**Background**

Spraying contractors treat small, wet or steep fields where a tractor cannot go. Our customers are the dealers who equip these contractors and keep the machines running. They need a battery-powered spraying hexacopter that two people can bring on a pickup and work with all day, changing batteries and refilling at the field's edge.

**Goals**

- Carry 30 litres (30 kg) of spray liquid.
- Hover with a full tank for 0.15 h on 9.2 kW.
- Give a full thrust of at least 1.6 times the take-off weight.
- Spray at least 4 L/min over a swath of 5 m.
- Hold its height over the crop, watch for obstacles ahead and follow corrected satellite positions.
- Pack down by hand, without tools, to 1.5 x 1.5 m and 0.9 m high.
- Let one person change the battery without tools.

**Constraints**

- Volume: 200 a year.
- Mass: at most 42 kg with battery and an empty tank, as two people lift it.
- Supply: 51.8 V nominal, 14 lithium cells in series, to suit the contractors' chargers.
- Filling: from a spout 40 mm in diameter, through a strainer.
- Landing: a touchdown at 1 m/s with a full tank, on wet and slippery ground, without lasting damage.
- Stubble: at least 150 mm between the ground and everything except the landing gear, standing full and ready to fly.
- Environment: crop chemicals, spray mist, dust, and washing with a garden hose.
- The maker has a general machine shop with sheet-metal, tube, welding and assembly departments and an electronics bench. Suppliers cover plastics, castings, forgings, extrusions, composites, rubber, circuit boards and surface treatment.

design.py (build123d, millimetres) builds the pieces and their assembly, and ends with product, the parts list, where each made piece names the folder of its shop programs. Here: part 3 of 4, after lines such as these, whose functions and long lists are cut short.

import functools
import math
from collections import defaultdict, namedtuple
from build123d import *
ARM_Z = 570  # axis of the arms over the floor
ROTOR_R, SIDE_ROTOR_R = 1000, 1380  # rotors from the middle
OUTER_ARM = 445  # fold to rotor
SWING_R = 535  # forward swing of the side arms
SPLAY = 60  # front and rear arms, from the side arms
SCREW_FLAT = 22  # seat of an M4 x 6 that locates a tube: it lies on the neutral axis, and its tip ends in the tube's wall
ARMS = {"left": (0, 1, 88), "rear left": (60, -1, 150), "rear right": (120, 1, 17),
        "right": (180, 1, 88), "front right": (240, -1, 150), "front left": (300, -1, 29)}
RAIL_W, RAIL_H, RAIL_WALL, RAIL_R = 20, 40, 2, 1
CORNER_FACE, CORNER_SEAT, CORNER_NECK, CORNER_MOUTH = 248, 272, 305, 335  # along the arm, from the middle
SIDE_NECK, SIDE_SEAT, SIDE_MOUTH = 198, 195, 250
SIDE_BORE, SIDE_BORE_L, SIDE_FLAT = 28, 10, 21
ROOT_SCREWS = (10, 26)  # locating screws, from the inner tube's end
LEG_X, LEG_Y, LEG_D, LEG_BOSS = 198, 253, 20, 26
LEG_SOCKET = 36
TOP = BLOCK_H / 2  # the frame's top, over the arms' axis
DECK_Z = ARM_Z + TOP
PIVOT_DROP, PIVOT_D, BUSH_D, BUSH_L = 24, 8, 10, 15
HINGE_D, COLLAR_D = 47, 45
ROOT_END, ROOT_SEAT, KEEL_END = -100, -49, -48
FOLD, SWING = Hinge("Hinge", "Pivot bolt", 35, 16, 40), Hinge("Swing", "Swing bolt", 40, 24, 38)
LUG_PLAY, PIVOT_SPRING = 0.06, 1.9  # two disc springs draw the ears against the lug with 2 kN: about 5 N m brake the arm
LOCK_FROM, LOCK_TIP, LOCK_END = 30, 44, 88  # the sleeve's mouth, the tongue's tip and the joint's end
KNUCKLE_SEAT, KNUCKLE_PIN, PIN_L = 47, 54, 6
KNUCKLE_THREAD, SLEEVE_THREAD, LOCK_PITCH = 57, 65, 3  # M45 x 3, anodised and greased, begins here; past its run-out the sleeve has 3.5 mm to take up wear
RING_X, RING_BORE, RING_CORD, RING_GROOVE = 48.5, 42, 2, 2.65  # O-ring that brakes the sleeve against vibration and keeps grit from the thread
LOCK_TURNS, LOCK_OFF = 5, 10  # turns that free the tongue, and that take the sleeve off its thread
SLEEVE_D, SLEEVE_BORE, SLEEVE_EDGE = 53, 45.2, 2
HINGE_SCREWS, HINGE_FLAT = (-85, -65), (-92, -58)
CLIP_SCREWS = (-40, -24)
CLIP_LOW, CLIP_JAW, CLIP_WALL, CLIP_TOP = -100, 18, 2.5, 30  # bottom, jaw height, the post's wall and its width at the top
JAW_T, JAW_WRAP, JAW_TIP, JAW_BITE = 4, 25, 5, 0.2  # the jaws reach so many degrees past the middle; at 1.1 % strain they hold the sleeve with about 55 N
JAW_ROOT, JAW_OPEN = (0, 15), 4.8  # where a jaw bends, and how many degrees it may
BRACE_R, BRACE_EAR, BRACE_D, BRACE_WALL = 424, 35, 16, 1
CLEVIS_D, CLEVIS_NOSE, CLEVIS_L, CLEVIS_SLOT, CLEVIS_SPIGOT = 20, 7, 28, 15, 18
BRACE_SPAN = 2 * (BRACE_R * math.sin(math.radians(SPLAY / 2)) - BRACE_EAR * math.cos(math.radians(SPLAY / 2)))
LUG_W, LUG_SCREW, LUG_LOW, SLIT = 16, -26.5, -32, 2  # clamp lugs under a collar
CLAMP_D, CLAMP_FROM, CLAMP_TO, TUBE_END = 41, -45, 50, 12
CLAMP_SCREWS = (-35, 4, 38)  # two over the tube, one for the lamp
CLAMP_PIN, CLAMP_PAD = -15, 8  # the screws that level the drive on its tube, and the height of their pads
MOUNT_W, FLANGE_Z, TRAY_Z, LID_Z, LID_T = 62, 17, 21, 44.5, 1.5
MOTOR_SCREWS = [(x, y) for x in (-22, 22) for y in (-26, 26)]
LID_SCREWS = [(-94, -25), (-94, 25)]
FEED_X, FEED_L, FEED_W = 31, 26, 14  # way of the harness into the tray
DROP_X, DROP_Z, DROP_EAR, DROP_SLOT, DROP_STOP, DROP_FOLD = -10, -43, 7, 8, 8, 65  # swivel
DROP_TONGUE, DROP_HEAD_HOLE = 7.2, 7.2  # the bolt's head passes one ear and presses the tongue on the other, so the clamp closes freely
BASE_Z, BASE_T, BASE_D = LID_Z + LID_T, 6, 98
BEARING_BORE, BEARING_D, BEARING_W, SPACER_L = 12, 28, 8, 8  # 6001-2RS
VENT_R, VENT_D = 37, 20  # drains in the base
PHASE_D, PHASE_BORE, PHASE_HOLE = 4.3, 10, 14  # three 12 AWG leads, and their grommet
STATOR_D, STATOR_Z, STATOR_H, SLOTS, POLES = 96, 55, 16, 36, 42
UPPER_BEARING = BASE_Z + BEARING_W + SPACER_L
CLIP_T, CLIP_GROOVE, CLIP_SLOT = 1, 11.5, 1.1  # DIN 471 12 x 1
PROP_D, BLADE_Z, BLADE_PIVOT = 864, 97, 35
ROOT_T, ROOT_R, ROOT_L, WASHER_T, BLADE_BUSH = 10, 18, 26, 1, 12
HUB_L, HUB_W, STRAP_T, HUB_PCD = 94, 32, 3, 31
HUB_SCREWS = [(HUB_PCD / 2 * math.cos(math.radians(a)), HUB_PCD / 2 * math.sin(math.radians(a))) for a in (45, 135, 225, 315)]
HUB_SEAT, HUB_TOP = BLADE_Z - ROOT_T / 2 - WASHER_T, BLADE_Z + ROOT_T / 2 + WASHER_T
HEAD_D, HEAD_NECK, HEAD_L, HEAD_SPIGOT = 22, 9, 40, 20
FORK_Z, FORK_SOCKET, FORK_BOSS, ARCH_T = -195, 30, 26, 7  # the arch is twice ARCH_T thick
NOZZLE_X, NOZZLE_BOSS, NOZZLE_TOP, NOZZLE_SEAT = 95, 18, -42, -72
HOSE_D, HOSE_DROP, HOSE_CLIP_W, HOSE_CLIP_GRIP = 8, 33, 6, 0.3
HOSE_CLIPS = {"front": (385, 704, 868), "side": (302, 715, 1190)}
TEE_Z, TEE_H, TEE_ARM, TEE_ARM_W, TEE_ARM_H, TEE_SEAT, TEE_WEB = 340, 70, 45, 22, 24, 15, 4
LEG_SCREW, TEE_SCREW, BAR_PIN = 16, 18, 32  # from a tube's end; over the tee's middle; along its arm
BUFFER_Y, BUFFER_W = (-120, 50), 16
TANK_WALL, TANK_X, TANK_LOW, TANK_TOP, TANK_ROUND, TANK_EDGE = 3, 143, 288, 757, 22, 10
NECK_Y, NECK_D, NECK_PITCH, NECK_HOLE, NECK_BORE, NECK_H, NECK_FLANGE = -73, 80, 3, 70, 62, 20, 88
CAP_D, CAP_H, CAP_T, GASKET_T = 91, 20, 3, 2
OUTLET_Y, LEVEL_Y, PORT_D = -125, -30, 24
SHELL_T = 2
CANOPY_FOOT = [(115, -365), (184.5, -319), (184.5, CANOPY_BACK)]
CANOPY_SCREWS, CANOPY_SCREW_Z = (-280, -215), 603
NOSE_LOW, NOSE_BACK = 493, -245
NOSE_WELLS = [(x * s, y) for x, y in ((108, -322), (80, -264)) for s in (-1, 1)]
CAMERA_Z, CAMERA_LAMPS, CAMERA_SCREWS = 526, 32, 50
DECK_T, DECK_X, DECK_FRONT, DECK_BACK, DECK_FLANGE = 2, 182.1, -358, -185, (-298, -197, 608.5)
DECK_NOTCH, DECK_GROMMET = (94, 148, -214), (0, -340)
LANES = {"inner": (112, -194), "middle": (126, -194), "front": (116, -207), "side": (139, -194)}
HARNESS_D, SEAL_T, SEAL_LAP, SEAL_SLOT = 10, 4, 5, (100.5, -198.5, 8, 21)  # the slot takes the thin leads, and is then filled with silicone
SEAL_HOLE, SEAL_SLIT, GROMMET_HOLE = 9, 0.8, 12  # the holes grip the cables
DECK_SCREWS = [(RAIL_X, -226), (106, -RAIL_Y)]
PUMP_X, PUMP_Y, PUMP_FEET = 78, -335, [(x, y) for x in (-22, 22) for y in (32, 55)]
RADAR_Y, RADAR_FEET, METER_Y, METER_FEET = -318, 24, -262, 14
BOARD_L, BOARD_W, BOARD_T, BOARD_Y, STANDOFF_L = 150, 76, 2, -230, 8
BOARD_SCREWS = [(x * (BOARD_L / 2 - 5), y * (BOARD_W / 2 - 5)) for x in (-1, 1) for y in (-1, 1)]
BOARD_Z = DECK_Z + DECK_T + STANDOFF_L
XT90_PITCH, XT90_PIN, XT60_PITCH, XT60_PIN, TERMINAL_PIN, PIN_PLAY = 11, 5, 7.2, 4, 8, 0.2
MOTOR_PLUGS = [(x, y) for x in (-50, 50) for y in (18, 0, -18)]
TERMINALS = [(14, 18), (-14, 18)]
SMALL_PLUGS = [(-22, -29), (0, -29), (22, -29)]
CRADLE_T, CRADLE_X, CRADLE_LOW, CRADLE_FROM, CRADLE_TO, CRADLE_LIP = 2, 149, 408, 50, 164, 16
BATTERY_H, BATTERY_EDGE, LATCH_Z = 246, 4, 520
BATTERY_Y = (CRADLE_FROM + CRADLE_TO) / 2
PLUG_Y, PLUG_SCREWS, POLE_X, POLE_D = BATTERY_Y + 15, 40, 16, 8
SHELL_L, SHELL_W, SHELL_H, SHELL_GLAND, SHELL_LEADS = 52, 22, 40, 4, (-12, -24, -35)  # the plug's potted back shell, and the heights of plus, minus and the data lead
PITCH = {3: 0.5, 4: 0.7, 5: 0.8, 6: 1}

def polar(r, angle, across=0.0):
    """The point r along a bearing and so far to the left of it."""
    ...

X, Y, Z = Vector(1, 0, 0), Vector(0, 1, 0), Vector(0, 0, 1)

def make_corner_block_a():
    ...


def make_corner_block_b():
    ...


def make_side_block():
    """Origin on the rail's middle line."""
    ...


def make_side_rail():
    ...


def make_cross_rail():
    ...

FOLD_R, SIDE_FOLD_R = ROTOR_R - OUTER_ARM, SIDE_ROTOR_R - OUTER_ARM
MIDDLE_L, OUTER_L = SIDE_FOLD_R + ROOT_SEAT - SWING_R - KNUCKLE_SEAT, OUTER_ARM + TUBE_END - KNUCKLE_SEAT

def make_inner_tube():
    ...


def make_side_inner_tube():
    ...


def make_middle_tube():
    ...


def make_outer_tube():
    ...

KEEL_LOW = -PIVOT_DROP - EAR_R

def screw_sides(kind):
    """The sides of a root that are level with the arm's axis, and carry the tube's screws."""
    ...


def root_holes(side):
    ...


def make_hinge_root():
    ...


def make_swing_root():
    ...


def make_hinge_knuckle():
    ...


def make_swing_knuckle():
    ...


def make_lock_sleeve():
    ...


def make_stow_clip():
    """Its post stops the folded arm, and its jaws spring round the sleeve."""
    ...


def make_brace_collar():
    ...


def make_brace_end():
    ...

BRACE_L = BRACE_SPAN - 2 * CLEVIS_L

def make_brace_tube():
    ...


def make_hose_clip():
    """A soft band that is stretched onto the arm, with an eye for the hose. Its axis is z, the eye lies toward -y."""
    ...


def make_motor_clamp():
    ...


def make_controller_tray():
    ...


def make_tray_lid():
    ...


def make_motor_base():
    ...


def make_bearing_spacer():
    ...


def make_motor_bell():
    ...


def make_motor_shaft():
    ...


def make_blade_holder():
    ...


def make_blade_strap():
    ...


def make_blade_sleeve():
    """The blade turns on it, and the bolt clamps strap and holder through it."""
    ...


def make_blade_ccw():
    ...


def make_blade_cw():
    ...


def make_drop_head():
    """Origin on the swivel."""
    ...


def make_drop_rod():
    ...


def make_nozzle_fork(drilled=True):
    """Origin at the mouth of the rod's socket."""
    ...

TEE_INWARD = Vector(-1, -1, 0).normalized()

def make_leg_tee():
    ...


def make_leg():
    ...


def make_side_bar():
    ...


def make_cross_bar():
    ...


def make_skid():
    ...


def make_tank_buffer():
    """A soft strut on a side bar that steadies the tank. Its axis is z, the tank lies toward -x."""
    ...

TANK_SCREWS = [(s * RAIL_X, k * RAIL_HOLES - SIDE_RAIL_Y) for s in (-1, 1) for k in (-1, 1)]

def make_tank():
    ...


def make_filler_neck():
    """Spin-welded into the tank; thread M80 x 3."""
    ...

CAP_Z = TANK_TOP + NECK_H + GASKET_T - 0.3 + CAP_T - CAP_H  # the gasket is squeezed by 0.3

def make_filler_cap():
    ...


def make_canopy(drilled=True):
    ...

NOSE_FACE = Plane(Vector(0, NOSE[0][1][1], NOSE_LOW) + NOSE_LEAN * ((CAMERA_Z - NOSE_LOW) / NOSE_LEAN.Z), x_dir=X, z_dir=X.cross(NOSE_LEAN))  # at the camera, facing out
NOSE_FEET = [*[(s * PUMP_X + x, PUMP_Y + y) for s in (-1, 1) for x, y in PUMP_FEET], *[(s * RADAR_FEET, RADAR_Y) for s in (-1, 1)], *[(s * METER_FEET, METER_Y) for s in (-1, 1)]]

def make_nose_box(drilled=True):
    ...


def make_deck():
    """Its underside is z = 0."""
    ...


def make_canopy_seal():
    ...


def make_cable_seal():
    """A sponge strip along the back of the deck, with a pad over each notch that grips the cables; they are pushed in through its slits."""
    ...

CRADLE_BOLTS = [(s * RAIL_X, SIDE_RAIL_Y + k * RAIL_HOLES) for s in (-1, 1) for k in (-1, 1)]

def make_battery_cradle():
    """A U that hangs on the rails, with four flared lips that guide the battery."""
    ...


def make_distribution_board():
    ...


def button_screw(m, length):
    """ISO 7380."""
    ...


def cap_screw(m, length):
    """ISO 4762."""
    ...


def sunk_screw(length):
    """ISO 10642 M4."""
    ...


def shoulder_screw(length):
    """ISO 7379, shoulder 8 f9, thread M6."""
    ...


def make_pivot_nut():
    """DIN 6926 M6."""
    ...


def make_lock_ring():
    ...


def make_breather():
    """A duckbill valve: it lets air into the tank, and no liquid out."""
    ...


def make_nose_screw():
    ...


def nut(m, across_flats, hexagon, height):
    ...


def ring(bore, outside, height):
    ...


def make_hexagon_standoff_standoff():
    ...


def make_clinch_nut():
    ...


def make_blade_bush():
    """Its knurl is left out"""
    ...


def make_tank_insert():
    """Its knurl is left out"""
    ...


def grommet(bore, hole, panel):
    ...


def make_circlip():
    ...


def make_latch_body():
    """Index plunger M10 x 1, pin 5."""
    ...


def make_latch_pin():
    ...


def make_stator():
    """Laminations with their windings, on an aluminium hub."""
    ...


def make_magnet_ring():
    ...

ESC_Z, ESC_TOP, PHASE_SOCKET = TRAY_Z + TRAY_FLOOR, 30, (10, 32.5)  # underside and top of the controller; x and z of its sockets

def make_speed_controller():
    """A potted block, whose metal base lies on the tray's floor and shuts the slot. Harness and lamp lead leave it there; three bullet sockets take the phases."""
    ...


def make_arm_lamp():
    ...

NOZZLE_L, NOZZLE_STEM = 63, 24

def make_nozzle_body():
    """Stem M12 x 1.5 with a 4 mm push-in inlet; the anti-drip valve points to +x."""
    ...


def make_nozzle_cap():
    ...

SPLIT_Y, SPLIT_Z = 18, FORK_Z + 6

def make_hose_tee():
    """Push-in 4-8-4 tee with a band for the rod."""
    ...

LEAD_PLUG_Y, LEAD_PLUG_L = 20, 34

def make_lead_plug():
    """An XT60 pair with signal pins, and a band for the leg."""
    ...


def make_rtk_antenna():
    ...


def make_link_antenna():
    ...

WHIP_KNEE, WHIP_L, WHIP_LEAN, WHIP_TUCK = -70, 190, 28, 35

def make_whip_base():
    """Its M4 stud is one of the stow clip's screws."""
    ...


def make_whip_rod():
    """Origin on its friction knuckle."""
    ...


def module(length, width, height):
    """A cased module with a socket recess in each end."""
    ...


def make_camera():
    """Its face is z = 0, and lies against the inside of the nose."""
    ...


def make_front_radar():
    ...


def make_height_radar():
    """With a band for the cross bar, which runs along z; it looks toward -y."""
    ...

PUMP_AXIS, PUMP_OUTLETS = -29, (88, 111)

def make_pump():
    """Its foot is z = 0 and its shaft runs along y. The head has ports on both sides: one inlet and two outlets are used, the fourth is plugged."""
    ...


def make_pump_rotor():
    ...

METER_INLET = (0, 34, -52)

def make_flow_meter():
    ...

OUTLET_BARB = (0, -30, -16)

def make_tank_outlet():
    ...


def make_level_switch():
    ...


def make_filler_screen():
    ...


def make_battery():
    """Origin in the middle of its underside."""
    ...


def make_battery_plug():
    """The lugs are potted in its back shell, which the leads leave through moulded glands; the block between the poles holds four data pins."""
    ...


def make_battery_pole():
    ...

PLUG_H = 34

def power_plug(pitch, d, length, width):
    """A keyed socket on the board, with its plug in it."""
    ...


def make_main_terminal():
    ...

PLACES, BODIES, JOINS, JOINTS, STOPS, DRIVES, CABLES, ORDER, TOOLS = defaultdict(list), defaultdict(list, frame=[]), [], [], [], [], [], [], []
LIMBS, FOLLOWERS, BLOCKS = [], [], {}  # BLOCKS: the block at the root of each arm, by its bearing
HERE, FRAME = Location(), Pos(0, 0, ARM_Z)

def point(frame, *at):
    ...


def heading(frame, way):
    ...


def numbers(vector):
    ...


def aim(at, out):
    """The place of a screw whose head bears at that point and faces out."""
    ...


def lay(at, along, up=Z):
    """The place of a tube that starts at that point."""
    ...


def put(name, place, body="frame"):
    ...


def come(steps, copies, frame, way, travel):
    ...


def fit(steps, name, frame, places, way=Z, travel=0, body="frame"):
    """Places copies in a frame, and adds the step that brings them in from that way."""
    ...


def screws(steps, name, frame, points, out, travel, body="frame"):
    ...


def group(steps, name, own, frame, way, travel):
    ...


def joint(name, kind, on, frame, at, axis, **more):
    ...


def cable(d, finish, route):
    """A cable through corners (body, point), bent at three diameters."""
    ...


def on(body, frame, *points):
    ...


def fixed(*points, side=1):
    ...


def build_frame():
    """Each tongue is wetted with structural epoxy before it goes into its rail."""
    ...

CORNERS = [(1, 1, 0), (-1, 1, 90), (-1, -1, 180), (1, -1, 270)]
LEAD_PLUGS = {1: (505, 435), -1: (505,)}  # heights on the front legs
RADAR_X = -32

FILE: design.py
def build_landing_gear():
    halves, tees = {1: [], -1: []}, {}
    bar = lambda steps, s: fit(steps, "Side bar", HERE, lay((s * LEG_X, TEE_SEAT - LEG_Y, TEE_Z), Y))
    for s, steps in halves.items():
        side_bar = bar(steps, s)
        for y in BUFFER_Y:
            buffer = fit(steps, "Tank buffer", HERE, Location(Plane((s * LEG_X, y, TEE_Z), x_dir=X * s, z_dir=Y)), Y * math.copysign(1, y), 240)
            JOINS.append([buffer, side_bar, "press"])
        for sx, sy, turn in (c for c in CORNERS if c[0] == s):
            frame = tees[sx, sy] = Pos(sx * LEG_X, sy * LEG_Y, TEE_Z) * Rot(0, 0, turn)
            tee = fit(steps, "Leg tee", HERE, frame, Y * sy, 45)
            JOINS.append([fit(steps, "Spring pin", HERE, Pos(sx * LEG_X, sy * (LEG_Y - BAR_PIN), TEE_Z - TEE_ARM_H / 2), Z, 30), tee, "press"])
            leg = fit(steps, "Leg", frame, lay((0, 0, TEE_WEB / 2), Z, Y), Z, 45)
            screws(steps, "Leg screw", frame, [Z * TEE_SCREW - TEE_INWARD * LEG_BOSS / 2], -TEE_INWARD, 35)
            for z in LEAD_PLUGS[sx][::-1] if sy < 0 else ():
                JOINS.append([fit(steps, "Lead plug", HERE, Pos(sx * LEG_X, -LEG_Y, z), Z, 160), leg, "clamp"])
        fit(steps, "Skid", HERE, Rot(0, 0, 90 - 90 * s), -Z, 45)
        for sy in (-1, 1):
            screws(steps, "Leg screw", tees[s, sy], [Z * -TEE_SCREW - TEE_INWARD * LEG_BOSS / 2], -TEE_INWARD, 35)
    gear = halves[1]
    bars = fit(gear, "Cross bar", HERE, [lay((TEE_SEAT - LEG_X, s * LEG_Y, TEE_Z), X) for s in (-1, 1)], -X, 45)
    JOINS.append([fit(gear, "Height radar", HERE, Location(Plane((RADAR_X, -LEG_Y, TEE_Z), x_dir=Y, z_dir=X)), -X, 200), bars[0], "clamp"])
    group(gear, "right skid", halves[-1], HERE, -X, 45)
    for k, (sx, sy) in enumerate(tees):
        JOINS.append([fit(gear, "Spring pin", HERE, Pos(sx * (LEG_X - BAR_PIN), sy * LEG_Y, TEE_Z - TEE_ARM_H / 2), Z, 30), f"Leg tee-{k + 1}", "press"])
    group(ORDER, "landing gear", gear, HERE, -Z, 50)
    for s in (-1, 1):
        screws(ORDER, "Leg screw", FRAME, [(s * (LEG_X + LEG_BOSS / 2), y, LEG_SOCKET - TOP - LEG_SCREW) for y in (-LEG_Y, LEG_Y)], X * s, 35)


def hose_clips(steps, arm, places, tube_copy, body, end):
    """Slid on from the tube's outer end."""
    for r in places:
        JOINS.append([fit(steps, "Hose clip", arm, Location(Plane((r, 0, 0), x_dir=Y, z_dir=X)), X, round(end - r + 15), body), tube_copy, "press"])


def fit_root(kind, hinge, arm_tube, body):
    root = fit(ORDER, kind.name + " root", hinge, HERE, X, 75, body)
    JOINS.append([root, arm_tube, "glue"])
    for side in screw_sides(kind):
        screws(ORDER, "Tube screw", hinge, [hole["at"] for hole in root_holes(side)], side, 15, body)
    return root


def clip_jaws(name, hinge, clip, sleeve):
    """Both jaws bend aside as the sleeve passes."""
    for s, side in ((1, "near"), (-1, "far")):
        jaw, (x, y) = f"{name} {side} jaw", JAW_ROOT
        box = [[x - JAW_T, min(s * y, s * 36), CLIP_LOW - 1], [SLEEVE_D, max(s * y, s * 36), CLIP_LOW + CLIP_JAW + 1]]
        LIMBS.append({"name": jaw, "of": clip, "box": box, "at": numbers(point(hinge, x, s * y, CLIP_LOW + CLIP_JAW / 2)),
                      "axis": numbers(heading(hinge, Z * s)), "range": [0, JAW_OPEN]})
        FOLLOWERS.append({"joint": jaw, "between": [jaw, sleeve], "toward": -1})


def build_fold(name, kind, hinge, root, parent, tube_name, tube_place, length, first, whip=None):
    """Knuckle, tube, sleeve and stow clip on a root that stands there; first: what has to move before it folds. Gives the tube."""
    steps, lock = [], name + " lock"
    knuckle = fit(steps, kind.name + " knuckle", hinge, HERE, body=name)
    JOINS.append([fit(steps, "Pivot bush", hinge, aim((0, -BUSH_L / 2, -PIVOT_DROP), Y), -Y, 30, name), knuckle, "press"])
    JOINS.append([fit(steps, "Lock ring", hinge, aim((RING_X, 0, 0), X), X, 45, name), knuckle, "snap"])
    arm_tube = fit(steps, tube_name, hinge, tube_place, X, 50, name)
    JOINS.append([arm_tube, knuckle, "glue"])
    for side in (Y, -Y):
        JOINS.append([fit(steps, "Tube pin", hinge, aim(X * KNUCKLE_PIN + side * (SCREW_FLAT - PIN_L), side), side, 15, name), knuckle, "press"])
    group(ORDER, name, steps, hinge, X, 70)
    screws(ORDER, "Pivot spring", hinge, [(0, -kind.fork / 2, -PIVOT_DROP)], -Y, 15, parent)
    screws(ORDER, kind.bolt, hinge, [(0, -kind.fork / 2 - PIVOT_SPRING, -PIVOT_DROP)], -Y, 60, parent)
    screws(ORDER, "Pivot nut", hinge, [(0, kind.fork / 2, -PIVOT_DROP)], Y, 20, parent)
    sleeve = fit(ORDER, "Lock sleeve", hinge, HERE, X, length + 30, lock)
    clip = fit(ORDER, "Stow clip", hinge, HERE, -Z, 20, parent)
    clip_jaws(name, hinge, clip, sleeve)
    seats = [(x, 0, KEEL_LOW - CLIP_WALL) for x in CLIP_SCREWS]
    screws(ORDER, "Clip screw", hinge, seats[:1] if whip else seats, -Z, 80, parent)
    if whip:
        knee = hinge * Pos(seats[1]) * Pos(0, 0, WHIP_KNEE)
        antenna = [put("Whip base", hinge * Pos(seats[1]), parent), put("Whip rod", knee * Rot(0, -WHIP_LEAN, 0), whip)]
        come(ORDER, antenna, hinge, -Z, 85)
        joint(whip, "hinge", parent, knee, (0, 0, 0), Y, range=[WHIP_LEAN - 90, WHIP_LEAN + 90], holds_by=antenna)
    # The sleeve holds the arm open, and the stow clip and the pivot's friction hold it folded; only the sleeve is listed
    joint(name, "hinge", parent, hinge, (0, 0, -PIVOT_DROP), Y, range=[0, 90], after=first, holds_by=[sleeve, root])
    joint(lock, "screw", name, hinge, (LOCK_FROM, 0, 0), X, pitch=LOCK_PITCH, range=[0, 360 * LOCK_OFF], comes_out=True)
    STOPS.extend([{"joint": name, "at": 0, "between": [knuckle, root]}, {"joint": name, "at": 90, "between": [sleeve, clip]}, {"joint": lock, "at": 0, "between": [sleeve, root]}])
    return arm_tube


def build_motor(name, mount, hub, arm, arm_tube):
    """Clamp, controller, motor and lamp at an arm's end; gives the clamp."""
    motor, bell, cover, unit, rotor = [], [], [], [], name + " rotor"
    base = fit(motor, "Motor base", mount, HERE, body=arm)
    stator = fit(motor, "Stator", mount, HERE, Z, 30, arm)
    JOINS.append([stator, base, "glue"])
    inner_rings = []
    for z in (UPPER_BEARING, BASE_Z):
        rings = [put("Bearing outer ring", mount * Pos(0, 0, z), arm), put("Bearing inner ring", mount * Pos(0, 0, z), rotor)]
        come(motor, rings, mount, -Z, 35)
        JOINS.append([rings[0], base, "press"])  # seats K7 and shaft k5 are drawn at the bearing's sizes
        inner_rings.append(rings[1])
        if z == UPPER_BEARING:
            fit(motor, "Bearing spacer", mount, Pos(0, 0, BASE_Z + BEARING_W), -Z, 25, arm)
    cup = fit(bell, "Motor bell", hub, HERE, body=rotor)
    magnets = fit(bell, "Magnet ring", mount, HERE, -Z, 15, rotor)
    shaft = fit(bell, "Motor shaft", mount, HERE, Z, 50, rotor)
    JOINS.extend([[magnets, cup, "glue"], [shaft, cup, "press"], *[[r, shaft, "press"] for r in inner_rings]])
    group(motor, name + " bell", bell, mount, Z, 45)
    JOINS.append([fit(motor, "Circlip", mount, Pos(0, 0, BASE_Z - CLIP_T), -Z, 10, rotor), shaft, "snap"])
    clamp = fit(unit, "Motor clamp", mount, HERE, body=arm)
    tray = fit(unit, "Controller tray", mount, HERE, Z, 10, arm)
    JOINS.append([fit(unit, "Speed controller", mount, HERE, Z, 30, arm), tray, "glue"])  # thermal adhesive
    lid = fit(cover, "Tray lid", mount, Pos(0, 0, LID_Z), body=arm)
    JOINS.append([fit(cover, "Phase grommet", mount, Pos(-VENT_R, 0, BASE_Z), Z, 10, arm), lid, "snap"])
    group(cover, name + " motor", motor, mount, Z, 20)
    group(unit, name + " motor on its lid", cover, mount, Z, 20)  # the phases are plugged in just before it is set down
    screws(unit, "Small screw", mount, [(x, y, BASE_Z) for x, y in LID_SCREWS], Z, 15, arm)
    screws(unit, "Motor screw", mount, [(x, y, FLANGE_Z) for x, y in MOTOR_SCREWS], -Z, 75, arm)
    group(ORDER, name + " drive", unit, mount, X, 130)
    JOINS.extend([[clamp, arm_tube, "clamp"], [clamp, fit(ORDER, "Arm lamp", mount, Pos(CLAMP_TO, 0, 0), X, 15, arm), "clamp"]])
    for side in (Y, -Y):
        screws(ORDER, "Tube screw", mount, [X * CLAMP_PIN + side * SCREW_FLAT], side, 15, arm)
    screws(ORDER, "Clamp screw", mount, [(x, -LUG_W / 2, LUG_SCREW) for x in CLAMP_SCREWS], -Y, 40, arm)
    joint(rotor, "hinge", arm, mount, (0, 0, BLADE_Z), Z)
    # 100 rpm/V gives 0.095 N m/A: 47 A without a break, 80 A at the controller's limit; 4,500 rpm. A hover at 66 kg takes 4.2 N m at the most loaded rotor.
    DRIVES.append({"joint": rotor, "by": [stator, magnets], "rated": 4.5, "peak": 7.6, "speed": 27000})
    for k in (-1, 0, 1):  # phases
        x, y = polar(2.5, 120 * k)
        cable(PHASE_D, "black rubber", on(arm, mount, (x - VENT_R, y, STATOR_Z - 2.2), (x - VENT_R, y, PHASE_SOCKET[1]), (PHASE_SOCKET[0], 7 * k, PHASE_SOCKET[1])))
    cable(2, "black rubber", on(arm, mount, (CLAMP_TO - 5, 0, 8), (CLAMP_TO - 11.5, 0, 8), (CLAMP_TO - 11.5, 0, ESC_Z)))  # lamp
    return clamp


def build_propeller(name, hub, hand):
    steps, rotor = [], name + " rotor"
    holder = fit(steps, "Blade holder", hub, HERE, body=rotor)
    pivots = [Rot(0, 0, a) * Pos(BLADE_PIVOT, 0, 0) for a in (0, 180)]
    fit(steps, "Blade sleeve", hub, [p * Pos(0, 0, HUB_SEAT) for p in pivots], Z, 20, rotor)
    washers = fit(steps, "Blade washer", hub, [p * Pos(0, 0, HUB_SEAT) for p in pivots], Z, 20, rotor)
    for k, pivot in enumerate(pivots):
        body = f"{name} blade {k + 1}"
        moulding = []
        bush = fit(moulding, "Blade bush", hub, pivot * Pos(0, 0, BLADE_Z - ROOT_T / 2), body=body)
        copy = fit(moulding, "Blade CCW" if hand > 0 else "Blade CW", hub, pivot * Pos(0, 0, BLADE_Z), Z, 20, body)
        JOINS.append([copy, bush, "overmould"])
        group(steps, body, moulding, hub, Z, 40)
        joint(body, "hinge", rotor, hub * pivot, (0, 0, BLADE_Z), Z, range=[-90, 90], holds_by=[washers[k], copy])
        STOPS.extend({"joint": body, "at": end, "between": [copy, holder]} for end in (-90, 90))
    fit(steps, "Blade washer", hub, [p * Pos(0, 0, HUB_TOP - WASHER_T) for p in pivots], Z, 15, rotor)
    fit(steps, "Blade strap", hub, Pos(0, 0, HUB_TOP), Z, 15, rotor)
    screws(steps, "Blade bolt", hub, [(s * BLADE_PIVOT, 0, HUB_TOP + STRAP_T) for s in (-1, 1)], Z, 25, rotor)
    group(ORDER, name + " propeller", steps, hub, Z, 30)
    screws(ORDER, "Hub screw", hub, [(x, y, HUB_TOP + STRAP_T) for x, y in HUB_SCREWS], Z, 35, rotor)


SWIVEL_PLAY = 0.02  # taken up by the bolt


def build_drop(name, mount, arm, clamp):
    """Gives the frame at the swivel's plumb line, in which the fork lies along x."""
    swivel = mount * Pos(DROP_X, (DROP_SLOT - DROP_TONGUE) / 2 - SWIVEL_PLAY, DROP_Z)
    steps, body, plumb = [], name + " drop", Pos(point(swivel, 0, 0, -DROP_Z))
    fork = fit(steps, "Nozzle fork", plumb, Pos(0, 0, FORK_Z), body=body)
    rod = fit(steps, "Drop rod", plumb, lay((0, 0, DROP_Z - HEAD_L), -Z, X), Z, 40, body)
    JOINS.append([fit(steps, "Spring pin", plumb, aim((0, -12, FORK_Z - FORK_SOCKET / 2), Y), -Y, 30, body), fork, "press"])
    JOINS.append([fit(steps, "Hose tee", plumb, Pos(0, 0, SPLIT_Z), Z, 115, body), rod, "clamp"])
    head = fit(steps, "Drop head", swivel, HERE, Z, 30, body)
    JOINS.append([head, rod, "glue"])
    for turn in (0, 180):
        seat = plumb * Rot(0, 0, turn) * Pos(NOZZLE_X, 0, FORK_Z + NOZZLE_SEAT)
        fit(steps, "Nozzle body", seat, HERE, -Z, 30, body)
        fit(steps, "Nozzle cap", seat, Pos(0, 0, -NOZZLE_L), -Z, 15, body)
        hose = [(15, SPLIT_Y, SPLIT_Z), (21, SPLIT_Y, SPLIT_Z), (38, 8, FORK_Z - 10), (NOZZLE_X, 0, FORK_Z - 35), (NOZZLE_X, 0, FORK_Z + NOZZLE_SEAT + NOZZLE_STEM)]
        cable(4, HOSE, on(body, plumb, *[(-x if turn else x, y, z) for x, y, z in hose]))
    group(ORDER, body, steps, mount, -Z, 30)
    screws(ORDER, "Swivel bolt", swivel, [(0, -DROP_TONGUE / 2 - SWIVEL_PLAY, 0)], -Y, 45, arm)
    screws(ORDER, "Swivel nut", mount, [(DROP_X, LUG_W / 2, DROP_Z)], Y, 30, arm)
    joint(body, "hinge", arm, mount, (DROP_X, 0, DROP_Z), Y, range=[0, DROP_FOLD], holds_by=[clamp, head])
    STOPS.extend({"joint": body, "at": end, "between": [head, clamp]} for end in (0, DROP_FOLD))
    return plumb


SLEEVING, HOSE = "black rubber", "#e9e7e0 plastic"
WAVE_FROM, WAVE_L, WAVE_H, LAST_WAVE = 68, 41, 16, 11
# From two lanes of the deck down the side of the tank, 12 apart.
ALONG_TANK = {"inner": [(*LANES["inner"], 551), (152, -177, 504), (152, -130, 380)], "middle": [(*LANES["middle"], 555), (164, -173, 508), (164, -128, 377)]}


def through_fold(hinge, parent, child, waves):
    """Nothing crosses the bore, so the harness is drawn through with its plugs on. It passes close over the pivot; waves in the next tube hold the 20 mm that the fold draws out."""
    slack = [(WAVE_FROM + WAVE_L * (k + 1), 0, (WAVE_H if k < waves - 1 else LAST_WAVE) * (-1) ** k) for k in range(waves)]
    return on(parent, hinge, (ROOT_END, 0, -8.5)) + on(child, hinge, (WAVE_FROM, 0, -8.5), *slack)


def to_plug(lane, plug, height):
    """Up through the deck's notch and over into a plug on the board; for the +x side."""
    x, y = plug[0], plug[1] + BOARD_Y
    return [(*lane, height), (x, y, height), (x, y, BOARD_Z + BOARD_T + PLUG_H)]


def crosswise(name):
    """The turn of a rotor that lays its blades across the arm."""
    bearing, _, blades = ARMS[name]
    return (bearing - blades + 270) % 360 - 180


def tucked(name):
    """What hangs under an arm is folded out of its way."""
    return {**({} if "rear" in name else {name + " drop": DROP_FOLD}), **({name + " whip": WHIP_TUCK} if "front" in name else {})}


def before_fold(name):
    return {name + " fold lock": 360 * LOCK_TURNS, name + " rotor": crosswise(name), **tucked(name)}

def build_arm(name, bearing, hand, blades):
    arm, side = FRAME * Rot(0, 0, bearing), 1 if "left" in name else -1
    wide, front, fold = bearing % 180 == 0, "front" in name, name + " fold"
    seat, first = (SIDE_SEAT, arm * Pos(SWING_R, 0, 0) * Rot(-90 * side, 0, 0)) if wide else (CORNER_SEAT, arm * Pos(FOLD_R, 0, 0))
    clips = HOSE_CLIPS["side"] if wide else HOSE_CLIPS["front"] if front else ()
    inner = fit(ORDER, "Side inner tube" if wide else "Inner tube", arm, Pos(seat, 0, 0), X, 75)
    JOINS.append([inner, BLOCKS[bearing], "glue"])
    out = -Y if bearing % 180 == 2 * SPLAY else Y
    screws(ORDER, "Tube screw", arm, [X * (seat + x) + out * (SIDE_FLAT if wide else SCREW_FLAT) for x in ROOT_SCREWS], out, 15)
    hose_clips(ORDER, arm, clips[:1], inner, "frame", FOLD_R)
    JOINS.append([fit(ORDER, "Brace collar", arm, Pos(BRACE_R, 0, 0), X, 120), inner, "clamp"])
    screws(ORDER, "Clamp screw", arm, [(BRACE_R, -LUG_W / 2, LUG_SCREW)], -Y, 50)
    root, parent, hinge = fit_root(SWING if wide else FOLD, first, inner, "frame"), "frame", first
    harness = through_fold(first, "frame", name + " swing", 5) if wide else through_fold(first, "frame", fold, 7)
    if wide:
        parent, hinge = name + " swing", arm * Pos(SIDE_FOLD_R, 0, 0)
        clear = {**before_fold("front " + name), f"front {name} fold": 90, parent + " lock": 360 * LOCK_TURNS}
        middle = build_fold(parent, SWING, first, root, "frame", "Middle tube", Pos(KNUCKLE_SEAT, 0, 0) * Rot(90, 0, 0), MIDDLE_L, clear)
        hose_clips(ORDER, arm, clips[1:2], middle, parent, SIDE_FOLD_R)
        if side > 0:
            JOINS.append([fit(ORDER, "Link antenna", arm, Pos(SWING_R + sum(HINGE_SCREWS) / 2, 0, 0) * Rot(180, 0, 0), -Z, 20), root, "glue"])
        root = fit_root(FOLD, hinge, middle, parent)
        harness += through_fold(hinge, parent, fold, 7)
    outer = build_fold(fold, FOLD, hinge, root, parent, "Outer tube", Pos(KNUCKLE_SEAT, 0, 0), OUTER_L, before_fold(name), whip=name + " whip" if front else None)
    mount = hinge * Pos(OUTER_ARM, 0, 0)
    hose_clips(ORDER, arm, clips[2:] if wide else clips[1:], outer, fold, (SIDE_ROTOR_R if wide else ROTOR_R) + TUBE_END)
    hub = Pos(mount.position) * Rot(0, 0, blades)
    clamp = build_motor(name, mount, hub, fold, outer)
    harness += on(fold, mount, (-40, 0, -8.5), (FEED_X, 0, -8.5), (FEED_X, 0, ESC_Z))
    if wide:
        lead = fixed(*to_plug(LANES["side"], MOTOR_PLUGS[4], 708)[::-1], (*LANES["side"], 558), (148, -159, 534), (172, 0, 500), (172, 0, ARM_Z), (SIDE_MOUTH + 20, 0, ARM_Z), side=side)
    else:
        bore = on("frame", arm, (CORNER_FACE - 35, 0, 0), (CORNER_MOUTH + 10, 0, 0))
        riser = polar(CORNER_FACE - 35, SPLAY)
        if front:
            lead = fixed(*to_plug(LANES["front"], MOTOR_PLUGS[3], 672)[::-1], (*LANES["front"], ARM_Z - 2), side=side) + on("frame", arm, (CORNER_SEAT + 6, 0, 0)) + bore[1:]
        elif side < 0:
            lead = fixed(*to_plug(LANES["middle"], MOTOR_PLUGS[5], 684)[::-1], *ALONG_TANK["middle"], (164, 130, 368), (*riser, 368), side=-1) + bore
        else:  # it runs beside the other rear harness, and crosses over behind the battery
            lead = fixed(*to_plug(LANES["inner"], MOTOR_PLUGS[2], 684)[::-1], *ALONG_TANK["inner"], (152, 200, 380), (-riser[0], 200, 380), side=-1) + bore
    cable(HARNESS_D, SLEEVING, lead + harness)
    if wide or front:
        plumb = build_drop(name, mount, fold, clamp)
        eye = lambda body, r: on(body, arm, (r - 16, 0, -HOSE_DROP), (r + 16, 0, -HOSE_DROP))
        past = lambda a, b: on(a, hinge, (-70, 30, -56)) + on(b, hinge, (70, 30, -56))
        port = (PUMP_X + 38, PUMP_Y + PUMP_OUTLETS[wide], NOSE_LOW + PUMP_AXIS)
        if wide:
            hose = (fixed(port, (150, port[1], port[2]), (184, -150, 430), (215, 0, 515), side=side) + eye("frame", clips[0]) + on("frame", arm, (BRACE_R, 22 * side, -46))
                    + on("frame", arm, (SWING_R - 20, 20 * side, -44)) + on(parent, arm, (SWING_R + 90, 0, -44)) + eye(parent, clips[1]) + past(parent, fold) + eye(fold, clips[2]))
        else:
            hose = (fixed(port, (152, port[1], port[2]), (*polar(330, -SPLAY), 525), side=side) + eye("frame", clips[0]) + on("frame", arm, (BRACE_R + 4, 0, -42))
                    + past("frame", fold) + eye(fold, clips[1]) + eye(fold, clips[2]))
        cable(HOSE_D, HOSE, hose + on(fold, mount, (-75, 0, -40)) + on(name + " drop", plumb, (0, SPLIT_Y + 2, SPLIT_Z + 50), (0, SPLIT_Y, SPLIT_Z + 22)))
    if front:
        JOINS.append([fit(ORDER, "RTK antenna", hinge, Pos(-23, 0, 0), Z, 20), root, "glue"])
    return name, hub, hand


def build_braces():
    for bearing in range(0, 360, SPLAY):
        steps, frame = [], FRAME * Rot(0, 0, bearing + SPLAY / 2)
        r = polar(BRACE_R, -SPLAY / 2, BRACE_EAR)[0]
        brace = fit(steps, "Brace tube", frame, lay((r, -BRACE_L / 2, 0), Y))
        for s in (-1, 1):
            JOINS.append([fit(steps, "Brace end", frame, lay((r, s * BRACE_SPAN / 2, 0), Y * -s), Y * s, 25), brace, "glue"])
        group(ORDER, f"brace at {bearing}", steps, frame, Vector(1, 0, 0), 40)
        screws(ORDER, "Brace screw", frame, [(r, s * BRACE_SPAN / 2, CLEVIS_D / 2) for s in (-1, 1)], Z, 25)


def build_tank():
    steps, neck_seat = [], Pos(0, NECK_Y, TANK_TOP)
    tank = fit(steps, "Tank", HERE, HERE)
    JOINS.extend([tank, c, "overmould"] for c in fit(steps, "Tank insert", HERE, [Pos(x, y, DECK_Z) for x, y in TANK_SCREWS], -Z, 20))
    JOINS.append([fit(steps, "Filler neck", neck_seat, HERE, Z, 15), tank, "weld"])  # these three are spin welds
    JOINS.append([fit(steps, "Tank outlet", HERE, Pos(0, OUTLET_Y, TANK_LOW), -Z, 45), tank, "weld"])
    JOINS.append([fit(steps, "Level switch", HERE, Pos(0, LEVEL_Y, TANK_LOW), -Z, 60), tank, "weld"])
    group(ORDER, "tank", steps, HERE, Z, 400)
    screws(ORDER, "Rail screw", HERE, [(x, y, DECK_Z - RAIL_WALL) for x, y in TANK_SCREWS], -Z, 55)
    fit(ORDER, "Filler screen", neck_seat, Pos(0, 0, NECK_H - 2), Z, 80)
    steps = []
    cap = fit(steps, "Filler cap", HERE, Pos(0, NECK_Y, CAP_Z), body="filler cap")
    JOINS.append([fit(steps, "Cap gasket", HERE, Pos(0, NECK_Y, CAP_Z + CAP_H - CAP_T - GASKET_T), -Z, 25, "filler cap"), cap, "snap"])  # behind the thread
    JOINS.append([fit(steps, "Breather", HERE, Pos(0, NECK_Y, CAP_Z + CAP_H), Z, 20, "filler cap"), cap, "snap"])
    group(ORDER, "cap", steps, HERE, Z, 30)
    joint("filler cap", "screw", "frame", neck_seat, (0, 0, NECK_H), Z, pitch=NECK_PITCH, range=[0, 1800], comes_out=True)
    TOOLS.append({"on": tank, "at": [0, NECK_Y, 520], "payload_kg": 30})


def build_battery_bay():
    steps, floor = [], CRADLE_LOW + CRADLE_T
    fit(steps, "Battery cradle", HERE, HERE)
    plug = [put("Battery plug", Pos(0, PLUG_Y, floor)), *[put("Battery pole", Pos(s * POLE_X, PLUG_Y, floor)) for s in (-1, 1)]]
    come(steps, plug, HERE, Z, 230)
    screws(steps, "Short screw", HERE, [(s * PLUG_SCREWS, PLUG_Y, CRADLE_LOW) for s in (-1, 1)], -Z, 40)
    ORDER.extend([{"group": "cradle", "steps": steps}, {"put": ["@cradle"], "path": [[0, 0, 1], [0, 7, 0], [0, 0, 400]]}])
    screws(ORDER, "Rail screw", HERE, [(x, y, DECK_Z - RAIL_WALL) for x, y in CRADLE_BOLTS], -Z, 55)
    screws(ORDER, "Cradle nut", HERE, [(x, y, DECK_Z + CRADLE_T) for x, y in CRADLE_BOLTS], Z, 15)
    latch = aim((-CRADLE_X, BATTERY_Y, LATCH_Z), -X)
    come(ORDER, [put("Latch body", latch), put("Latch pin", latch, "battery latch")], HERE, -X, 40)
    screws(ORDER, "Latch nut", HERE, [(CRADLE_T - CRADLE_X, BATTERY_Y, LATCH_Z)], X, 30)
    joint("battery latch", "slide", "frame", latch, (0, 0, 0), Z, range=[0, 5])


# On the deck: x, y, turn and height.
MODULES = {"Flight controller": (0, -300, 0, 18), "Power module": (-74, -296, 0, 15), "CAN hub": (74, -296, 0, 15), "Radio": (-142, -268, 90, 18), "RTK receiver": (142, -268, 90, 18)}


def build_nose():
    nose, deck, top = [], [], DECK_Z + DECK_T
    fit(nose, "Nose box", HERE, HERE)
    for s, name in ((1, "left pump"), (-1, "right pump")):
        place = Pos(s * PUMP_X, PUMP_Y, NOSE_LOW)
        pump = [put("Pump", place), put("Pump rotor", place, name)]
        come(nose, pump, HERE, -Z, 15)
        joint(name, "hinge", "frame", place, (0, 35, PUMP_AXIS), Y)
        DRIVES.append({"joint": name, "by": pump, "rated": 0.3, "peak": 0.5, "speed": 21000})
    fit(nose, "Front radar", HERE, Pos(0, RADAR_Y, NOSE_LOW), -Z, 70)
    fit(nose, "Flow meter", HERE, Pos(0, METER_Y, NOSE_LOW), -Z, 70)
    screws(nose, "Short screw", HERE, [(x, y, NOSE_LOW + SHELL_T) for x, y in NOSE_FEET], Z, 110)
    face = Location(NOSE_FACE)
    nose.append({"put": [put("Camera", face * Pos(0, 0, -SHELL_T))], "path": [numbers(NOSE_FACE.z_dir * -7), [0, 0, 110]]})
    screws(nose, "Small screw", face, [(s * CAMERA_SCREWS, 0, 0) for s in (-1, 1)], Z, 20)
    plate = fit(deck, "Deck", HERE, Pos(0, 0, DECK_Z))
    for s in (-1, 1):
        JOINS.extend([c, plate, "press"] for c in screws(deck, "Clinch nut", HERE, [(s * (DECK_X - DECK_T), y, CANOPY_SCREW_Z) for y in CANOPY_SCREWS], X * -s, 10))
    JOINS.append([fit(deck, "Grommet", HERE, Pos(*DECK_GROMMET, top), Z, 20), plate, "snap"])
    JOINS.extend([fit(deck, seal, HERE, Pos(0, 0, top), Z, 20), plate, "glue"] for seal in ("Cable seal", "Canopy seal"))
    posts = [(x, y + BOARD_Y) for x, y in BOARD_SCREWS]
    fit(deck, "Standoff", HERE, [Pos(x, y, top) for x, y in posts], Z, 20)
    screws(deck, "Board screw", HERE, [(x, y, DECK_Z) for x, y in posts], -Z, 15)
    steps, face = [], Pos(0, BOARD_Y, BOARD_Z + BOARD_T)
    board = fit(steps, "Distribution board", HERE, Pos(0, BOARD_Y, BOARD_Z))
    for name, places in (("Motor plug", MOTOR_PLUGS), ("Main terminal", TERMINALS), ("Small plug", SMALL_PLUGS)):
        JOINS.extend([c, board, "solder"] for c in fit(steps, name, face, [Pos(x, y, 0) for x, y in places], Z, 45))
    group(deck, "board", steps, HERE, Z, 25)
    screws(deck, "Board screw", face, [(x, y, 0) for x, y in BOARD_SCREWS], Z, 45)
    group(deck, "nose box", nose, HERE, -Z, 20)
    screws(deck, "Nose screw", HERE, [(x, y, top) for x, y in NOSE_WELLS], Z, 55)
    for name, (x, y, turn, _) in MODULES.items():
        JOINS.append([fit(deck, name, HERE, Pos(x, y, top) * Rot(0, 0, turn), Z, 55), plate, "glue"])  # on foam tape, which is left out
    ORDER.extend([{"group": "nose", "steps": deck}, {"put": ["@nose"], "path": [[0, 0, 5], [0, -36, 0], [0, 0, 320]]}])
    screws(ORDER, "Short screw", HERE, [(s * x, y, top) for s in (-1, 1) for x, y in DECK_SCREWS], Z, 60)


def close_up():
    fit(ORDER, "Canopy", HERE, HERE, Z, 200)
    for s in (-1, 1):
        screws(ORDER, "Small screw", HERE, [(s * (CANOPY_FOOT[1][0] - 0.17), y, CANOPY_SCREW_Z) for y in CANOPY_SCREWS], X * s, 20)
    seat = Pos(0, BATTERY_Y, CRADLE_LOW + CRADLE_T)
    fit(ORDER, "Battery", HERE, seat, Z, 400, "battery")
    ORDER[-1]["aside"] = {"Latch pin-1": [-5, 0, 0]}  # the ramp presses it back
    joint("battery", "slide", "frame", seat, (0, 0, 100), Z, range=[0, 200], after={"battery latch": 5}, comes_out=True, holds_by=["Latch pin-1", "Battery-1"])
    STOPS.append({"joint": "battery", "at": 0, "between": ["Battery-1", "Battery cradle-1"]})


# The modules' plugs and the hoses' clamps are left out, and leads that share a way are drawn on one line
def lay_leads():
    low, plug_top = DECK_Z + DECK_T + 9, BOARD_Z + BOARD_T + PLUG_H
    glands = [(SHELL_L / 2 + SHELL_GLAND, PLUG_Y, CRADLE_LOW + CRADLE_T + z) for z in SHELL_LEADS]
    for gland, lane, terminal, height in zip(glands, ALONG_TANK, TERMINALS, (684, 696)):  # plus and minus are tied together all the way, so that their fields cancel
        along = ALONG_TANK[lane][::-1]
        cable(HARNESS_D, SLEEVING, fixed(gland, (along[0][0], *gland[1:]), *along, *to_plug(LANES[lane], terminal, height)))
    for s in (-1, 1):
        plug, height = (LEG_X, LEAD_PLUG_Y - LEG_Y), LEAD_PLUGS[s][0]
        cable(4, SLEEVING, fixed(*to_plug((100, -206), SMALL_PLUGS[2], 656)[::-1], (100, -206, 538), (*plug, 538), (*plug, height + LEAD_PLUG_L / 2), side=s))
        cable(4, SLEEVING, fixed((*plug, height - LEAD_PLUG_L / 2), (*plug, 472), (150, -280, 472), (PUMP_X + 23, -290, NOSE_LOW + PUMP_AXIS), side=s))
        cable(12, HOSE, fixed((27, PUMP_Y + PUMP_OUTLETS[1], NOSE_LOW + PUMP_AXIS), (PUMP_X - 38, PUMP_Y + PUMP_OUTLETS[1], NOSE_LOW + PUMP_AXIS), side=s))
        for k, (x, y) in enumerate(MOTOR_PLUGS[3:]):  # signal pairs, which join the harnesses behind their plugs
            cable(2.5, "white plastic", fixed((12 + 6 * k, -277, low), (12 + 6 * k, -268, low + 8), (34, -262, 648), (x - 7, y + BOARD_Y, 652), (x - 7, y + BOARD_Y, plug_top), side=s))
        x, y = SMALL_PLUGS[2][0] - 4, SMALL_PLUGS[2][1] + BOARD_Y
        cable(2.5, "white plastic", fixed((6, -285, low + 9), (6, -285, 650), (x, y, 650), (x, y, plug_top), side=s))  # the pump's signal pair joins its lead
        arm = FRAME * Rot(0, 0, -90 + s * SPLAY / 2)
        along = on("frame", arm, (FOLD_R - 115, 13 * s, -36), (CORNER_MOUTH, 13 * s, -30)) + fixed((101, -200, 536), (101, -200, 640), (101, -272, 640), side=s)
        to_module = lambda name, y: fixed(*[(MODULES[name][0], MODULES[name][1] + y, z) for z in (640, low + 9)])
        cable(2.5, SLEEVING, on("frame", arm, (FOLD_R - 31, 0, 28), (FOLD_R - 58, 0, 28), (FOLD_R - 75, 34 * s, 4), (FOLD_R - 92, 26 * s, -24)) + along + to_module("RTK receiver", 4 * s))  # antenna and compass
        cable(2.5, SLEEVING, on("frame", arm, (FOLD_R - 29, 0, CLIP_LOW - 5), (FOLD_R - 62, 0, CLIP_LOW - 5)) + along + to_module("Radio", 4 * s))  # whip
    cable(12, HOSE, fixed((0, OUTLET_Y + OUTLET_BARB[1], TANK_LOW + OUTLET_BARB[2]), (0, METER_Y + METER_INLET[1], TANK_LOW + OUTLET_BARB[2]), (0, METER_Y + METER_INLET[1], NOSE_LOW + METER_INLET[2])))
    cable(4, "red plastic", fixed((0, BOARD_Y + SMALL_PLUGS[1][1], plug_top), (0, BOARD_Y + SMALL_PLUGS[1][1], 656), (-74, -290, 656), (-74, -290, low + 6)))
    chain = ["Radio", "Power module", "Flight controller", "CAN hub", "RTK receiver"]
    for a, b in zip(chain, chain[1:]):  # supply and bus, from each module to the next
        ends = [(MODULES[a][0] + 14, -290), (MODULES[b][0] - 14, -290)]
        cable(4, SLEEVING, fixed((*ends[0], DECK_Z + DECK_T + MODULES[a][3]), (*ends[0], 632), (*ends[1], 632), (*ends[1], DECK_Z + DECK_T + MODULES[b][3])))
    cable(4, SLEEVING, fixed((-74, -302, low + 6), (-74, -302, 640), (136, -280, 640), (136, -280, low + 9)))  # 12 V to the RTK receiver
    for dx, end in ((-2, (-135, -290, low + 9)), (2, (-66, -306, low + 6))):  # the camera's video and its 12 V
        hole = (DECK_GROMMET[0] + dx, DECK_GROMMET[1])
        cable(3.8, SLEEVING, fixed((dx, -332, 545), (*hole, 575), (*hole, 622), (*end[:2], 630), end))
    to_hub = [(99, -193, 536), (99, -193, 634), (80, -285, 634), (80, -285, low + 6)]
    cable(3, SLEEVING, fixed(glands[2], (158, *glands[2][1:]), (158, -136, 370), (158, -184, 505), *to_hub))  # battery's data
    cable(3, SLEEVING, fixed((30, RADAR_Y + 14, 470), (31, -225, 484), (31, -225, 520), *to_hub))  # front radar
    cable(3, SLEEVING, fixed((10, -225, NOSE_LOW), (10, -225, 520), *to_hub))  # flow meter
    cable(3, SLEEVING, fixed((RADAR_X + 10, 20 - LEG_Y, TEE_Z - 18), (RADAR_X + 10, -218, TEE_Z - 18), (-31, -212, 380), (-31, -211, 520), *to_hub))  # height radar
    plug, height = (LEG_X, LEAD_PLUG_Y - LEG_Y), LEAD_PLUGS[1][1]
    cable(3, SLEEVING, fixed((0, LEVEL_Y, TANK_LOW - 12), (0, LEVEL_Y, TANK_LOW - 24), (150, -150, 285), (170, -195, 380), (*plug, 395), (*plug, height - LEAD_PLUG_L / 2)))
    cable(3, SLEEVING, fixed((*plug, height + LEAD_PLUG_L / 2), (*plug, 468), (150, -212, 520), *to_hub))  # level switch
    cable(2.5, SLEEVING, fixed((SWING_R + sum(HINGE_SCREWS) / 2 - 5, 0, ARM_Z - 30), (SWING_R - 96, -14, ARM_Z - 38), (SIDE_MOUTH, -16, ARM_Z - 30), (180, -60, 542), (180, -190, 530),
                               (150, -208, 530), (102, -204, 530), (102, -204, 630), (96, -272, 662), (-130, -272, 662), (-130, -250, 640), (-130, -250, low + 9)))  # link antenna


def build():
    build_frame()
    build_landing_gear()
    build_tank()
    build_battery_bay()
    propellers = [build_arm(name, *layout) for name, layout in ARMS.items()]
    build_nose()
    build_braces()
    close_up()
    for propeller in propellers:
        build_propeller(*propeller)
    lay_leads()


def show():
    spray = {**{name + " rotor": 1440 * hand + crosswise(name) for name, (_, hand, _) in ARMS.items()}, "left pump": 1440, "right pump": 1440}
    unlock = {j["name"]: 360 * LOCK_TURNS for j in JOINTS if j["name"].endswith("lock")}
    tuck = {**{f"{name} blade {k}": angle for name in ARMS for k, angle in ((1, 90), (2, -90))}, **{k: v for name in ARMS for k, v in tucked(name).items()}}
    return [{"move": spray, "seconds": 3, "steady": True}, {"move": {**unlock, **tuck}, "seconds": 1}, {"move": {name + " fold": 90 for name in ARMS}, "seconds": 1.5},
            {"move": {"left swing": 90, "right swing": 90}, "seconds": 1}]


def flows():
    """From the tank to its outlet, and through a nozzle; the way between, by hoses, flow meter and pumps, is drawn as cables"""
    nozzle = PLACES["Nozzle body"][0]
    return [{"of": "water", "bar": 0.05, "in": [0, NECK_Y, TANK_TOP + NECK_H - 5], "out": [0, OUTLET_Y + OUTLET_BARB[1] + 2, TANK_LOW + OUTLET_BARB[2]], "bore": 8},
            {"of": "water", "bar": 3, "in": numbers(point(nozzle, 0, 0, NOZZLE_STEM - 2)), "out": numbers(point(nozzle, 0, 0, -NOZZLE_L - 22)), "bore": 1.2}]


def copies(name, piece):
    return [place * piece for place in PLACES[name]]


if __name__ == "__main__":
    build()
    assembly = Compound(children=[
        *copies("Side block", make_side_block()),  # Side block
        *copies("Corner block A", make_corner_block_a()),  # Corner block A
        *copies("Corner block B", make_corner_block_b()),  # Corner block B
        *copies("Side rail", make_side_rail()),  # Side rail
        *copies("Cross rail", make_cross_rail()),  # Cross rail
        *copies("Inner tube", make_inner_tube()),  # Inner tube
        *copies("Side inner tube", make_side_inner_tube()),  # Side inner tube
        *copies("Hinge root", make_hinge_root()),  # Hinge root
        *copies("Hinge knuckle", make_hinge_knuckle()),  # Hinge knuckle
        *copies("Swing root", make_swing_root()),  # Swing root
        *copies("Swing knuckle", make_swing_knuckle()),  # Swing knuckle
        *copies("Lock sleeve", make_lock_sleeve()),  # Lock sleeve
        *copies("Stow clip", make_stow_clip()),  # Stow clip
        *copies("Brace collar", make_brace_collar()),  # Brace collar
        *copies("Brace end", make_brace_end()),  # Brace end
        *copies("Brace tube", make_brace_tube()),  # Brace tube
        *copies("Hose clip", make_hose_clip()),  # Hose clip
        *copies("Motor clamp", make_motor_clamp()),  # Motor clamp
        *copies("Controller tray", make_controller_tray()),  # Controller tray
        *copies("Tray lid", make_tray_lid()),  # Tray lid
        *copies("Motor base", make_motor_base()),  # Motor base
        *copies("Bearing spacer", make_bearing_spacer()),  # Bearing spacer
        *copies("Motor bell", make_motor_bell()),  # Motor bell
        *copies("Motor shaft", make_motor_shaft()),  # Motor shaft
        *copies("Blade holder", make_blade_holder()),  # Blade holder
        *copies("Blade strap", make_blade_strap()),  # Blade strap
        *copies("Blade CCW", make_blade_ccw()),  # Blade CCW
        *copies("Blade CW", make_blade_cw()),  # Blade CW
        *copies("Drop head", make_drop_head()),  # Drop head
        *copies("Drop rod", make_drop_rod()),  # Drop rod
        *copies("Nozzle fork", make_nozzle_fork()),  # Nozzle fork
        *copies("Leg tee", make_leg_tee()),  # Leg tee
        *copies("Leg", make_leg()),  # Leg
        *copies("Side bar", make_side_bar()),  # Side bar
        *copies("Cross bar", make_cross_bar()),  # Cross bar
        *copies("Skid", make_skid()),  # Skid
        *copies("Tank buffer", make_tank_buffer()),  # Tank buffer
        *copies("Tank", make_tank()),  # Tank
        *copies("Filler neck", make_filler_neck()),  # Filler neck
        *copies("Filler cap", make_filler_cap()),  # Filler cap
        *copies("Canopy", make_canopy()),  # Canopy
        *copies("Nose box", make_nose_box()),  # Nose box
        *copies("Deck", make_deck()),  # Deck
        *copies("Battery cradle", make_battery_cradle()),  # Battery cradle
        *copies("Distribution board", make_distribution_board()),  # Distribution board
        *copies("Cable seal", make_cable_seal()),  # Cable seal
        *copies("Canopy seal", make_canopy_seal()),  # Canopy seal
        *copies("Blade sleeve", make_blade_sleeve()),  # Blade sleeve
        *copies("Middle tube", make_middle_tube()),  # Middle tube
        *copies("Outer tube", make_outer_tube()),  # Outer tube
        *copies("Pivot bush", ring(PIVOT_D, BUSH_D, BUSH_L)),  # Pivot bush
        *copies("Pivot spring", ring(PIVOT_D + 0.2, 16, PIVOT_SPRING)),  # Pivot spring
        *copies("Lock ring", make_lock_ring()),  # Lock ring
        *copies("Tube pin", ring(2.4, 4, PIN_L)),  # Tube pin
        *copies("Spring pin", ring(2.4, 4, 24)),  # Spring pin
        *copies("Circlip", make_circlip()),  # Circlip
        *copies("Blade bush", make_blade_bush()),  # Blade bush
        *copies("Blade washer", ring(10.5, 20, WASHER_T)),  # Blade washer
        *copies("Stator", make_stator()),  # Stator
        *copies("Magnet ring", make_magnet_ring()),  # Magnet ring
        *copies("Speed controller", make_speed_controller()),  # Speed controller
        *copies("Arm lamp", make_arm_lamp()),  # Arm lamp
        *copies("Nozzle body", make_nozzle_body()),  # Nozzle body
        *copies("Nozzle cap", make_nozzle_cap()),  # Nozzle cap
        *copies("Hose tee", make_hose_tee()),  # Hose tee
        *copies("Lead plug", make_lead_plug()),  # Lead plug
        *copies("RTK antenna", make_rtk_antenna()),  # RTK antenna
        *copies("Link antenna", make_link_antenna()),  # Link antenna
        *copies("Whip base", make_whip_base()),  # Whip base
        *copies("Whip rod", make_whip_rod()),  # Whip rod
        *copies("Flight controller", module(73, 46, 18)),  # Flight controller
        *copies("Power module", module(54, 34, 15)),  # Power module
        *copies("CAN hub", module(54, 40, 15)),  # CAN hub
        *copies("Radio", module(60, 44, 18)),  # Radio
        *copies("RTK receiver", module(60, 44, 18)),  # RTK receiver
        *copies("Camera", make_camera()),  # Camera
        *copies("Front radar", make_front_radar()),  # Front radar
        *copies("Height radar", make_height_radar()),  # Height radar
        *copies("Pump", make_pump()),  # Pump
        *copies("Pump rotor", make_pump_rotor()),  # Pump rotor
        *copies("Flow meter", make_flow_meter()),  # Flow meter
        *copies("Tank outlet", make_tank_outlet()),  # Tank outlet
        *copies("Level switch", make_level_switch()),  # Level switch
        *copies("Filler screen", make_filler_screen()),  # Filler screen
        *copies("Cap gasket", ring(NECK_BORE + 3, NECK_D + 0.6, GASKET_T)),  # Cap gasket
        *copies("Breather", make_breather()),  # Breather
        *copies("Tank insert", make_tank_insert()),  # Tank insert
        *copies("Battery", make_battery()),  # Battery
        *copies("Battery plug", make_battery_plug()),  # Battery plug
        *copies("Battery pole", make_battery_pole()),  # Battery pole
        *copies("Latch body", make_latch_body()),  # Latch body
        *copies("Latch pin", make_latch_pin()),  # Latch pin
        *copies("Motor plug", power_plug(XT90_PITCH, XT90_PIN, 22, 10.5)),  # Motor plug
        *copies("Small plug", power_plug(XT60_PITCH, XT60_PIN, 16, 8.2)),  # Small plug
        *copies("Main terminal", make_main_terminal()),  # Main terminal
        *copies("Standoff", make_hexagon_standoff_standoff()),  # Standoff
        *copies("Grommet", grommet(8, GROMMET_HOLE, DECK_T)),  # Grommet
        *copies("Phase grommet", grommet(PHASE_BORE, PHASE_HOLE, LID_T)),  # Phase grommet
        *copies("Rail screw", button_screw(5, 12)),  # Rail screw
        *copies("Tube screw", button_screw(4, 6)),  # Tube screw
        *copies("Leg screw", sunk_screw(30)),  # Leg screw
        *copies("Pivot bolt", shoulder_screw(FOLD.fork)),  # Pivot bolt
        *copies("Swing bolt", shoulder_screw(SWING.fork)),  # Swing bolt
        *copies("Pivot nut", make_pivot_nut()),  # Pivot nut
        *copies("Clip screw", button_screw(4, 12)),  # Clip screw
        *copies("Clamp screw", cap_screw(4, 16)),  # Clamp screw
        *copies("Brace screw", button_screw(5, 20)),  # Brace screw
        *copies("Motor screw", cap_screw(4, 35)),  # Motor screw
        *copies("Small screw", button_screw(3, 8)),  # Small screw
        *copies("Hub screw", button_screw(4, 30)),  # Hub screw
        *copies("Blade bolt", button_screw(6, 22)),  # Blade bolt
        *copies("Swivel bolt", cap_screw(4, 20)),  # Swivel bolt
        *copies("Swivel nut", nut(4, 7, 3.2, 5)),  # Swivel nut
        *copies("Cradle nut", nut(5, 8, 4.7, 6.2)),  # Cradle nut
        *copies("Short screw", button_screw(4, 10)),  # Short screw
        *copies("Board screw", button_screw(3, 5)),  # Board screw
        *copies("Nose screw", make_nose_screw()),  # Nose screw
        *copies("Clinch nut", make_clinch_nut()),  # Clinch nut
        *copies("Latch nut", nut(10, 16, 5, 5)),  # Latch nut
        *copies("Bearing outer ring", ring(17.2, BEARING_D, BEARING_W)),  # Bearing outer ring
        *copies("Bearing inner ring", ring(BEARING_BORE, 17.1, BEARING_W)),  # Bearing inner ring
    ])

    BLACK, SILVER, ARM_GREY = "#17181c anodised aluminium", "anodised aluminium", "#2c3038 anodised aluminium"
    BLACK_PLASTIC, BLADE_GREY, CREAM, YELLOW = "black plastic", "#aab4be plastic", "#f1eedd plastic", "#f0cf1c plastic"

    def thread(male, d, pitch, start, end):
        return {"male": male, "d": d, "pitch": pitch, "from": list(start), "to": list(end)}

    def taps(m, points, depth):
        return [thread(False, m, PITCH[m], (x, y, 0), (x, y, depth)) for x, y in points]

    def made(folder, material, finish, **more):
        return {"folder": folder, "material": material, "finish": finish, **more}

    def unit(name, material, finish, grams, *threads):
        return {"bought": name, "material": material, "finish": finish, "grams": grams, **({"threads": list(threads)} if threads else {})}

    def standard(name):
        """Screws without a lock nut go into metal with medium threadlocker."""
        return {"bought": name, "material": "stainless steel", "finish": "stainless steel"}

    product = {
        "name": "Six-rotor crop spraying drone, 30 litres",
        "yearly": 200,
        "pieces": {
            "Side block": made("side_block", "aluminium 6061-T6", BLACK),
            "Corner block A": made("corner_block_a", "aluminium 6061-T6", BLACK),
            "Corner block B": made("corner_block_b", "aluminium 6061-T6", BLACK),
            "Side rail": made("side_rail", "aluminium 6063-T6", BLACK),
            "Cross rail": made("cross_rail", "aluminium 6063-T6", BLACK),
            "Inner tube": made("inner_tube", "aluminium 6061-T6", ARM_GREY),
            "Side inner tube": made("side_inner_tube", "aluminium 6061-T6", ARM_GREY),
            "Hinge root": made("hinge_root", "aluminium 6061-T6", ARM_GREY),
            "Hinge knuckle": made("hinge_knuckle", "aluminium 6061-T6", ARM_GREY, threads=[thread(True, COLLAR_D, LOCK_PITCH, (KNUCKLE_THREAD, 0, 0), (LOCK_END, 0, 0))]),
            "Swing root": made("swing_root", "aluminium 6061-T6", ARM_GREY),
            "Swing knuckle": made("swing_knuckle", "aluminium 6061-T6", ARM_GREY, threads=[thread(True, COLLAR_D, LOCK_PITCH, (KNUCKLE_THREAD, 0, 0), (LOCK_END, 0, 0))]),
            "Lock sleeve": made("lock_sleeve", "aluminium 6061-T6", ARM_GREY, threads=[thread(False, COLLAR_D, LOCK_PITCH, (SLEEVE_THREAD, 0, 0), (LOCK_END, 0, 0))]),
            "Stow clip": made("stow_clip", "PA6-GF30", BLACK_PLASTIC),
            "Brace collar": made("brace_collar", "aluminium 6061-T6", ARM_GREY),
            "Brace end": made("brace_end", "aluminium 6061-T6", ARM_GREY),
            "Brace tube": made("brace_tube", "aluminium 6061-T6", ARM_GREY),
            "Hose clip": made("hose_clip", "TPU", BLACK_PLASTIC),
            "Motor clamp": made("motor_clamp", "aluminium 6063-T6", SILVER),
            "Controller tray": made("controller_tray", "aluminium 6061-T6", SILVER),
            "Tray lid": made("tray_lid", "aluminium 5052-H32", SILVER),
            "Motor base": made("motor_base", "aluminium 6061-T6", SILVER),
            "Bearing spacer": made("bearing_spacer", "aluminium 6061-T6", SILVER),
            "Motor bell": made("motor_bell", "aluminium 6061-T6", SILVER),
            "Motor shaft": made("motor_shaft", "stainless steel 420", "stainless steel"),
            "Blade holder": made("blade_holder", "aluminium 7075-T6", BLACK),
            "Blade strap": made("blade_strap", "aluminium 7075-T6", BLACK),
            "Blade CCW": made("blade_ccw", "PA6-GF30", BLADE_GREY),
            "Blade CW": made("blade_cw", "PA6-GF30", BLADE_GREY),
            "Drop head": made("drop_head", "aluminium 6061-T6", BLACK),
            "Drop rod": made("drop_rod", "aluminium 6061-T6", BLACK),
            "Nozzle fork": made("nozzle_fork", "PA6-GF30", BLACK_PLASTIC),
            "Leg tee": made("leg_tee", "aluminium 6061-T6", BLACK),
            "Leg": made("leg", "aluminium 7075-T6", BLACK),
            "Side bar": made("side_bar", "aluminium 6061-T6", BLACK),
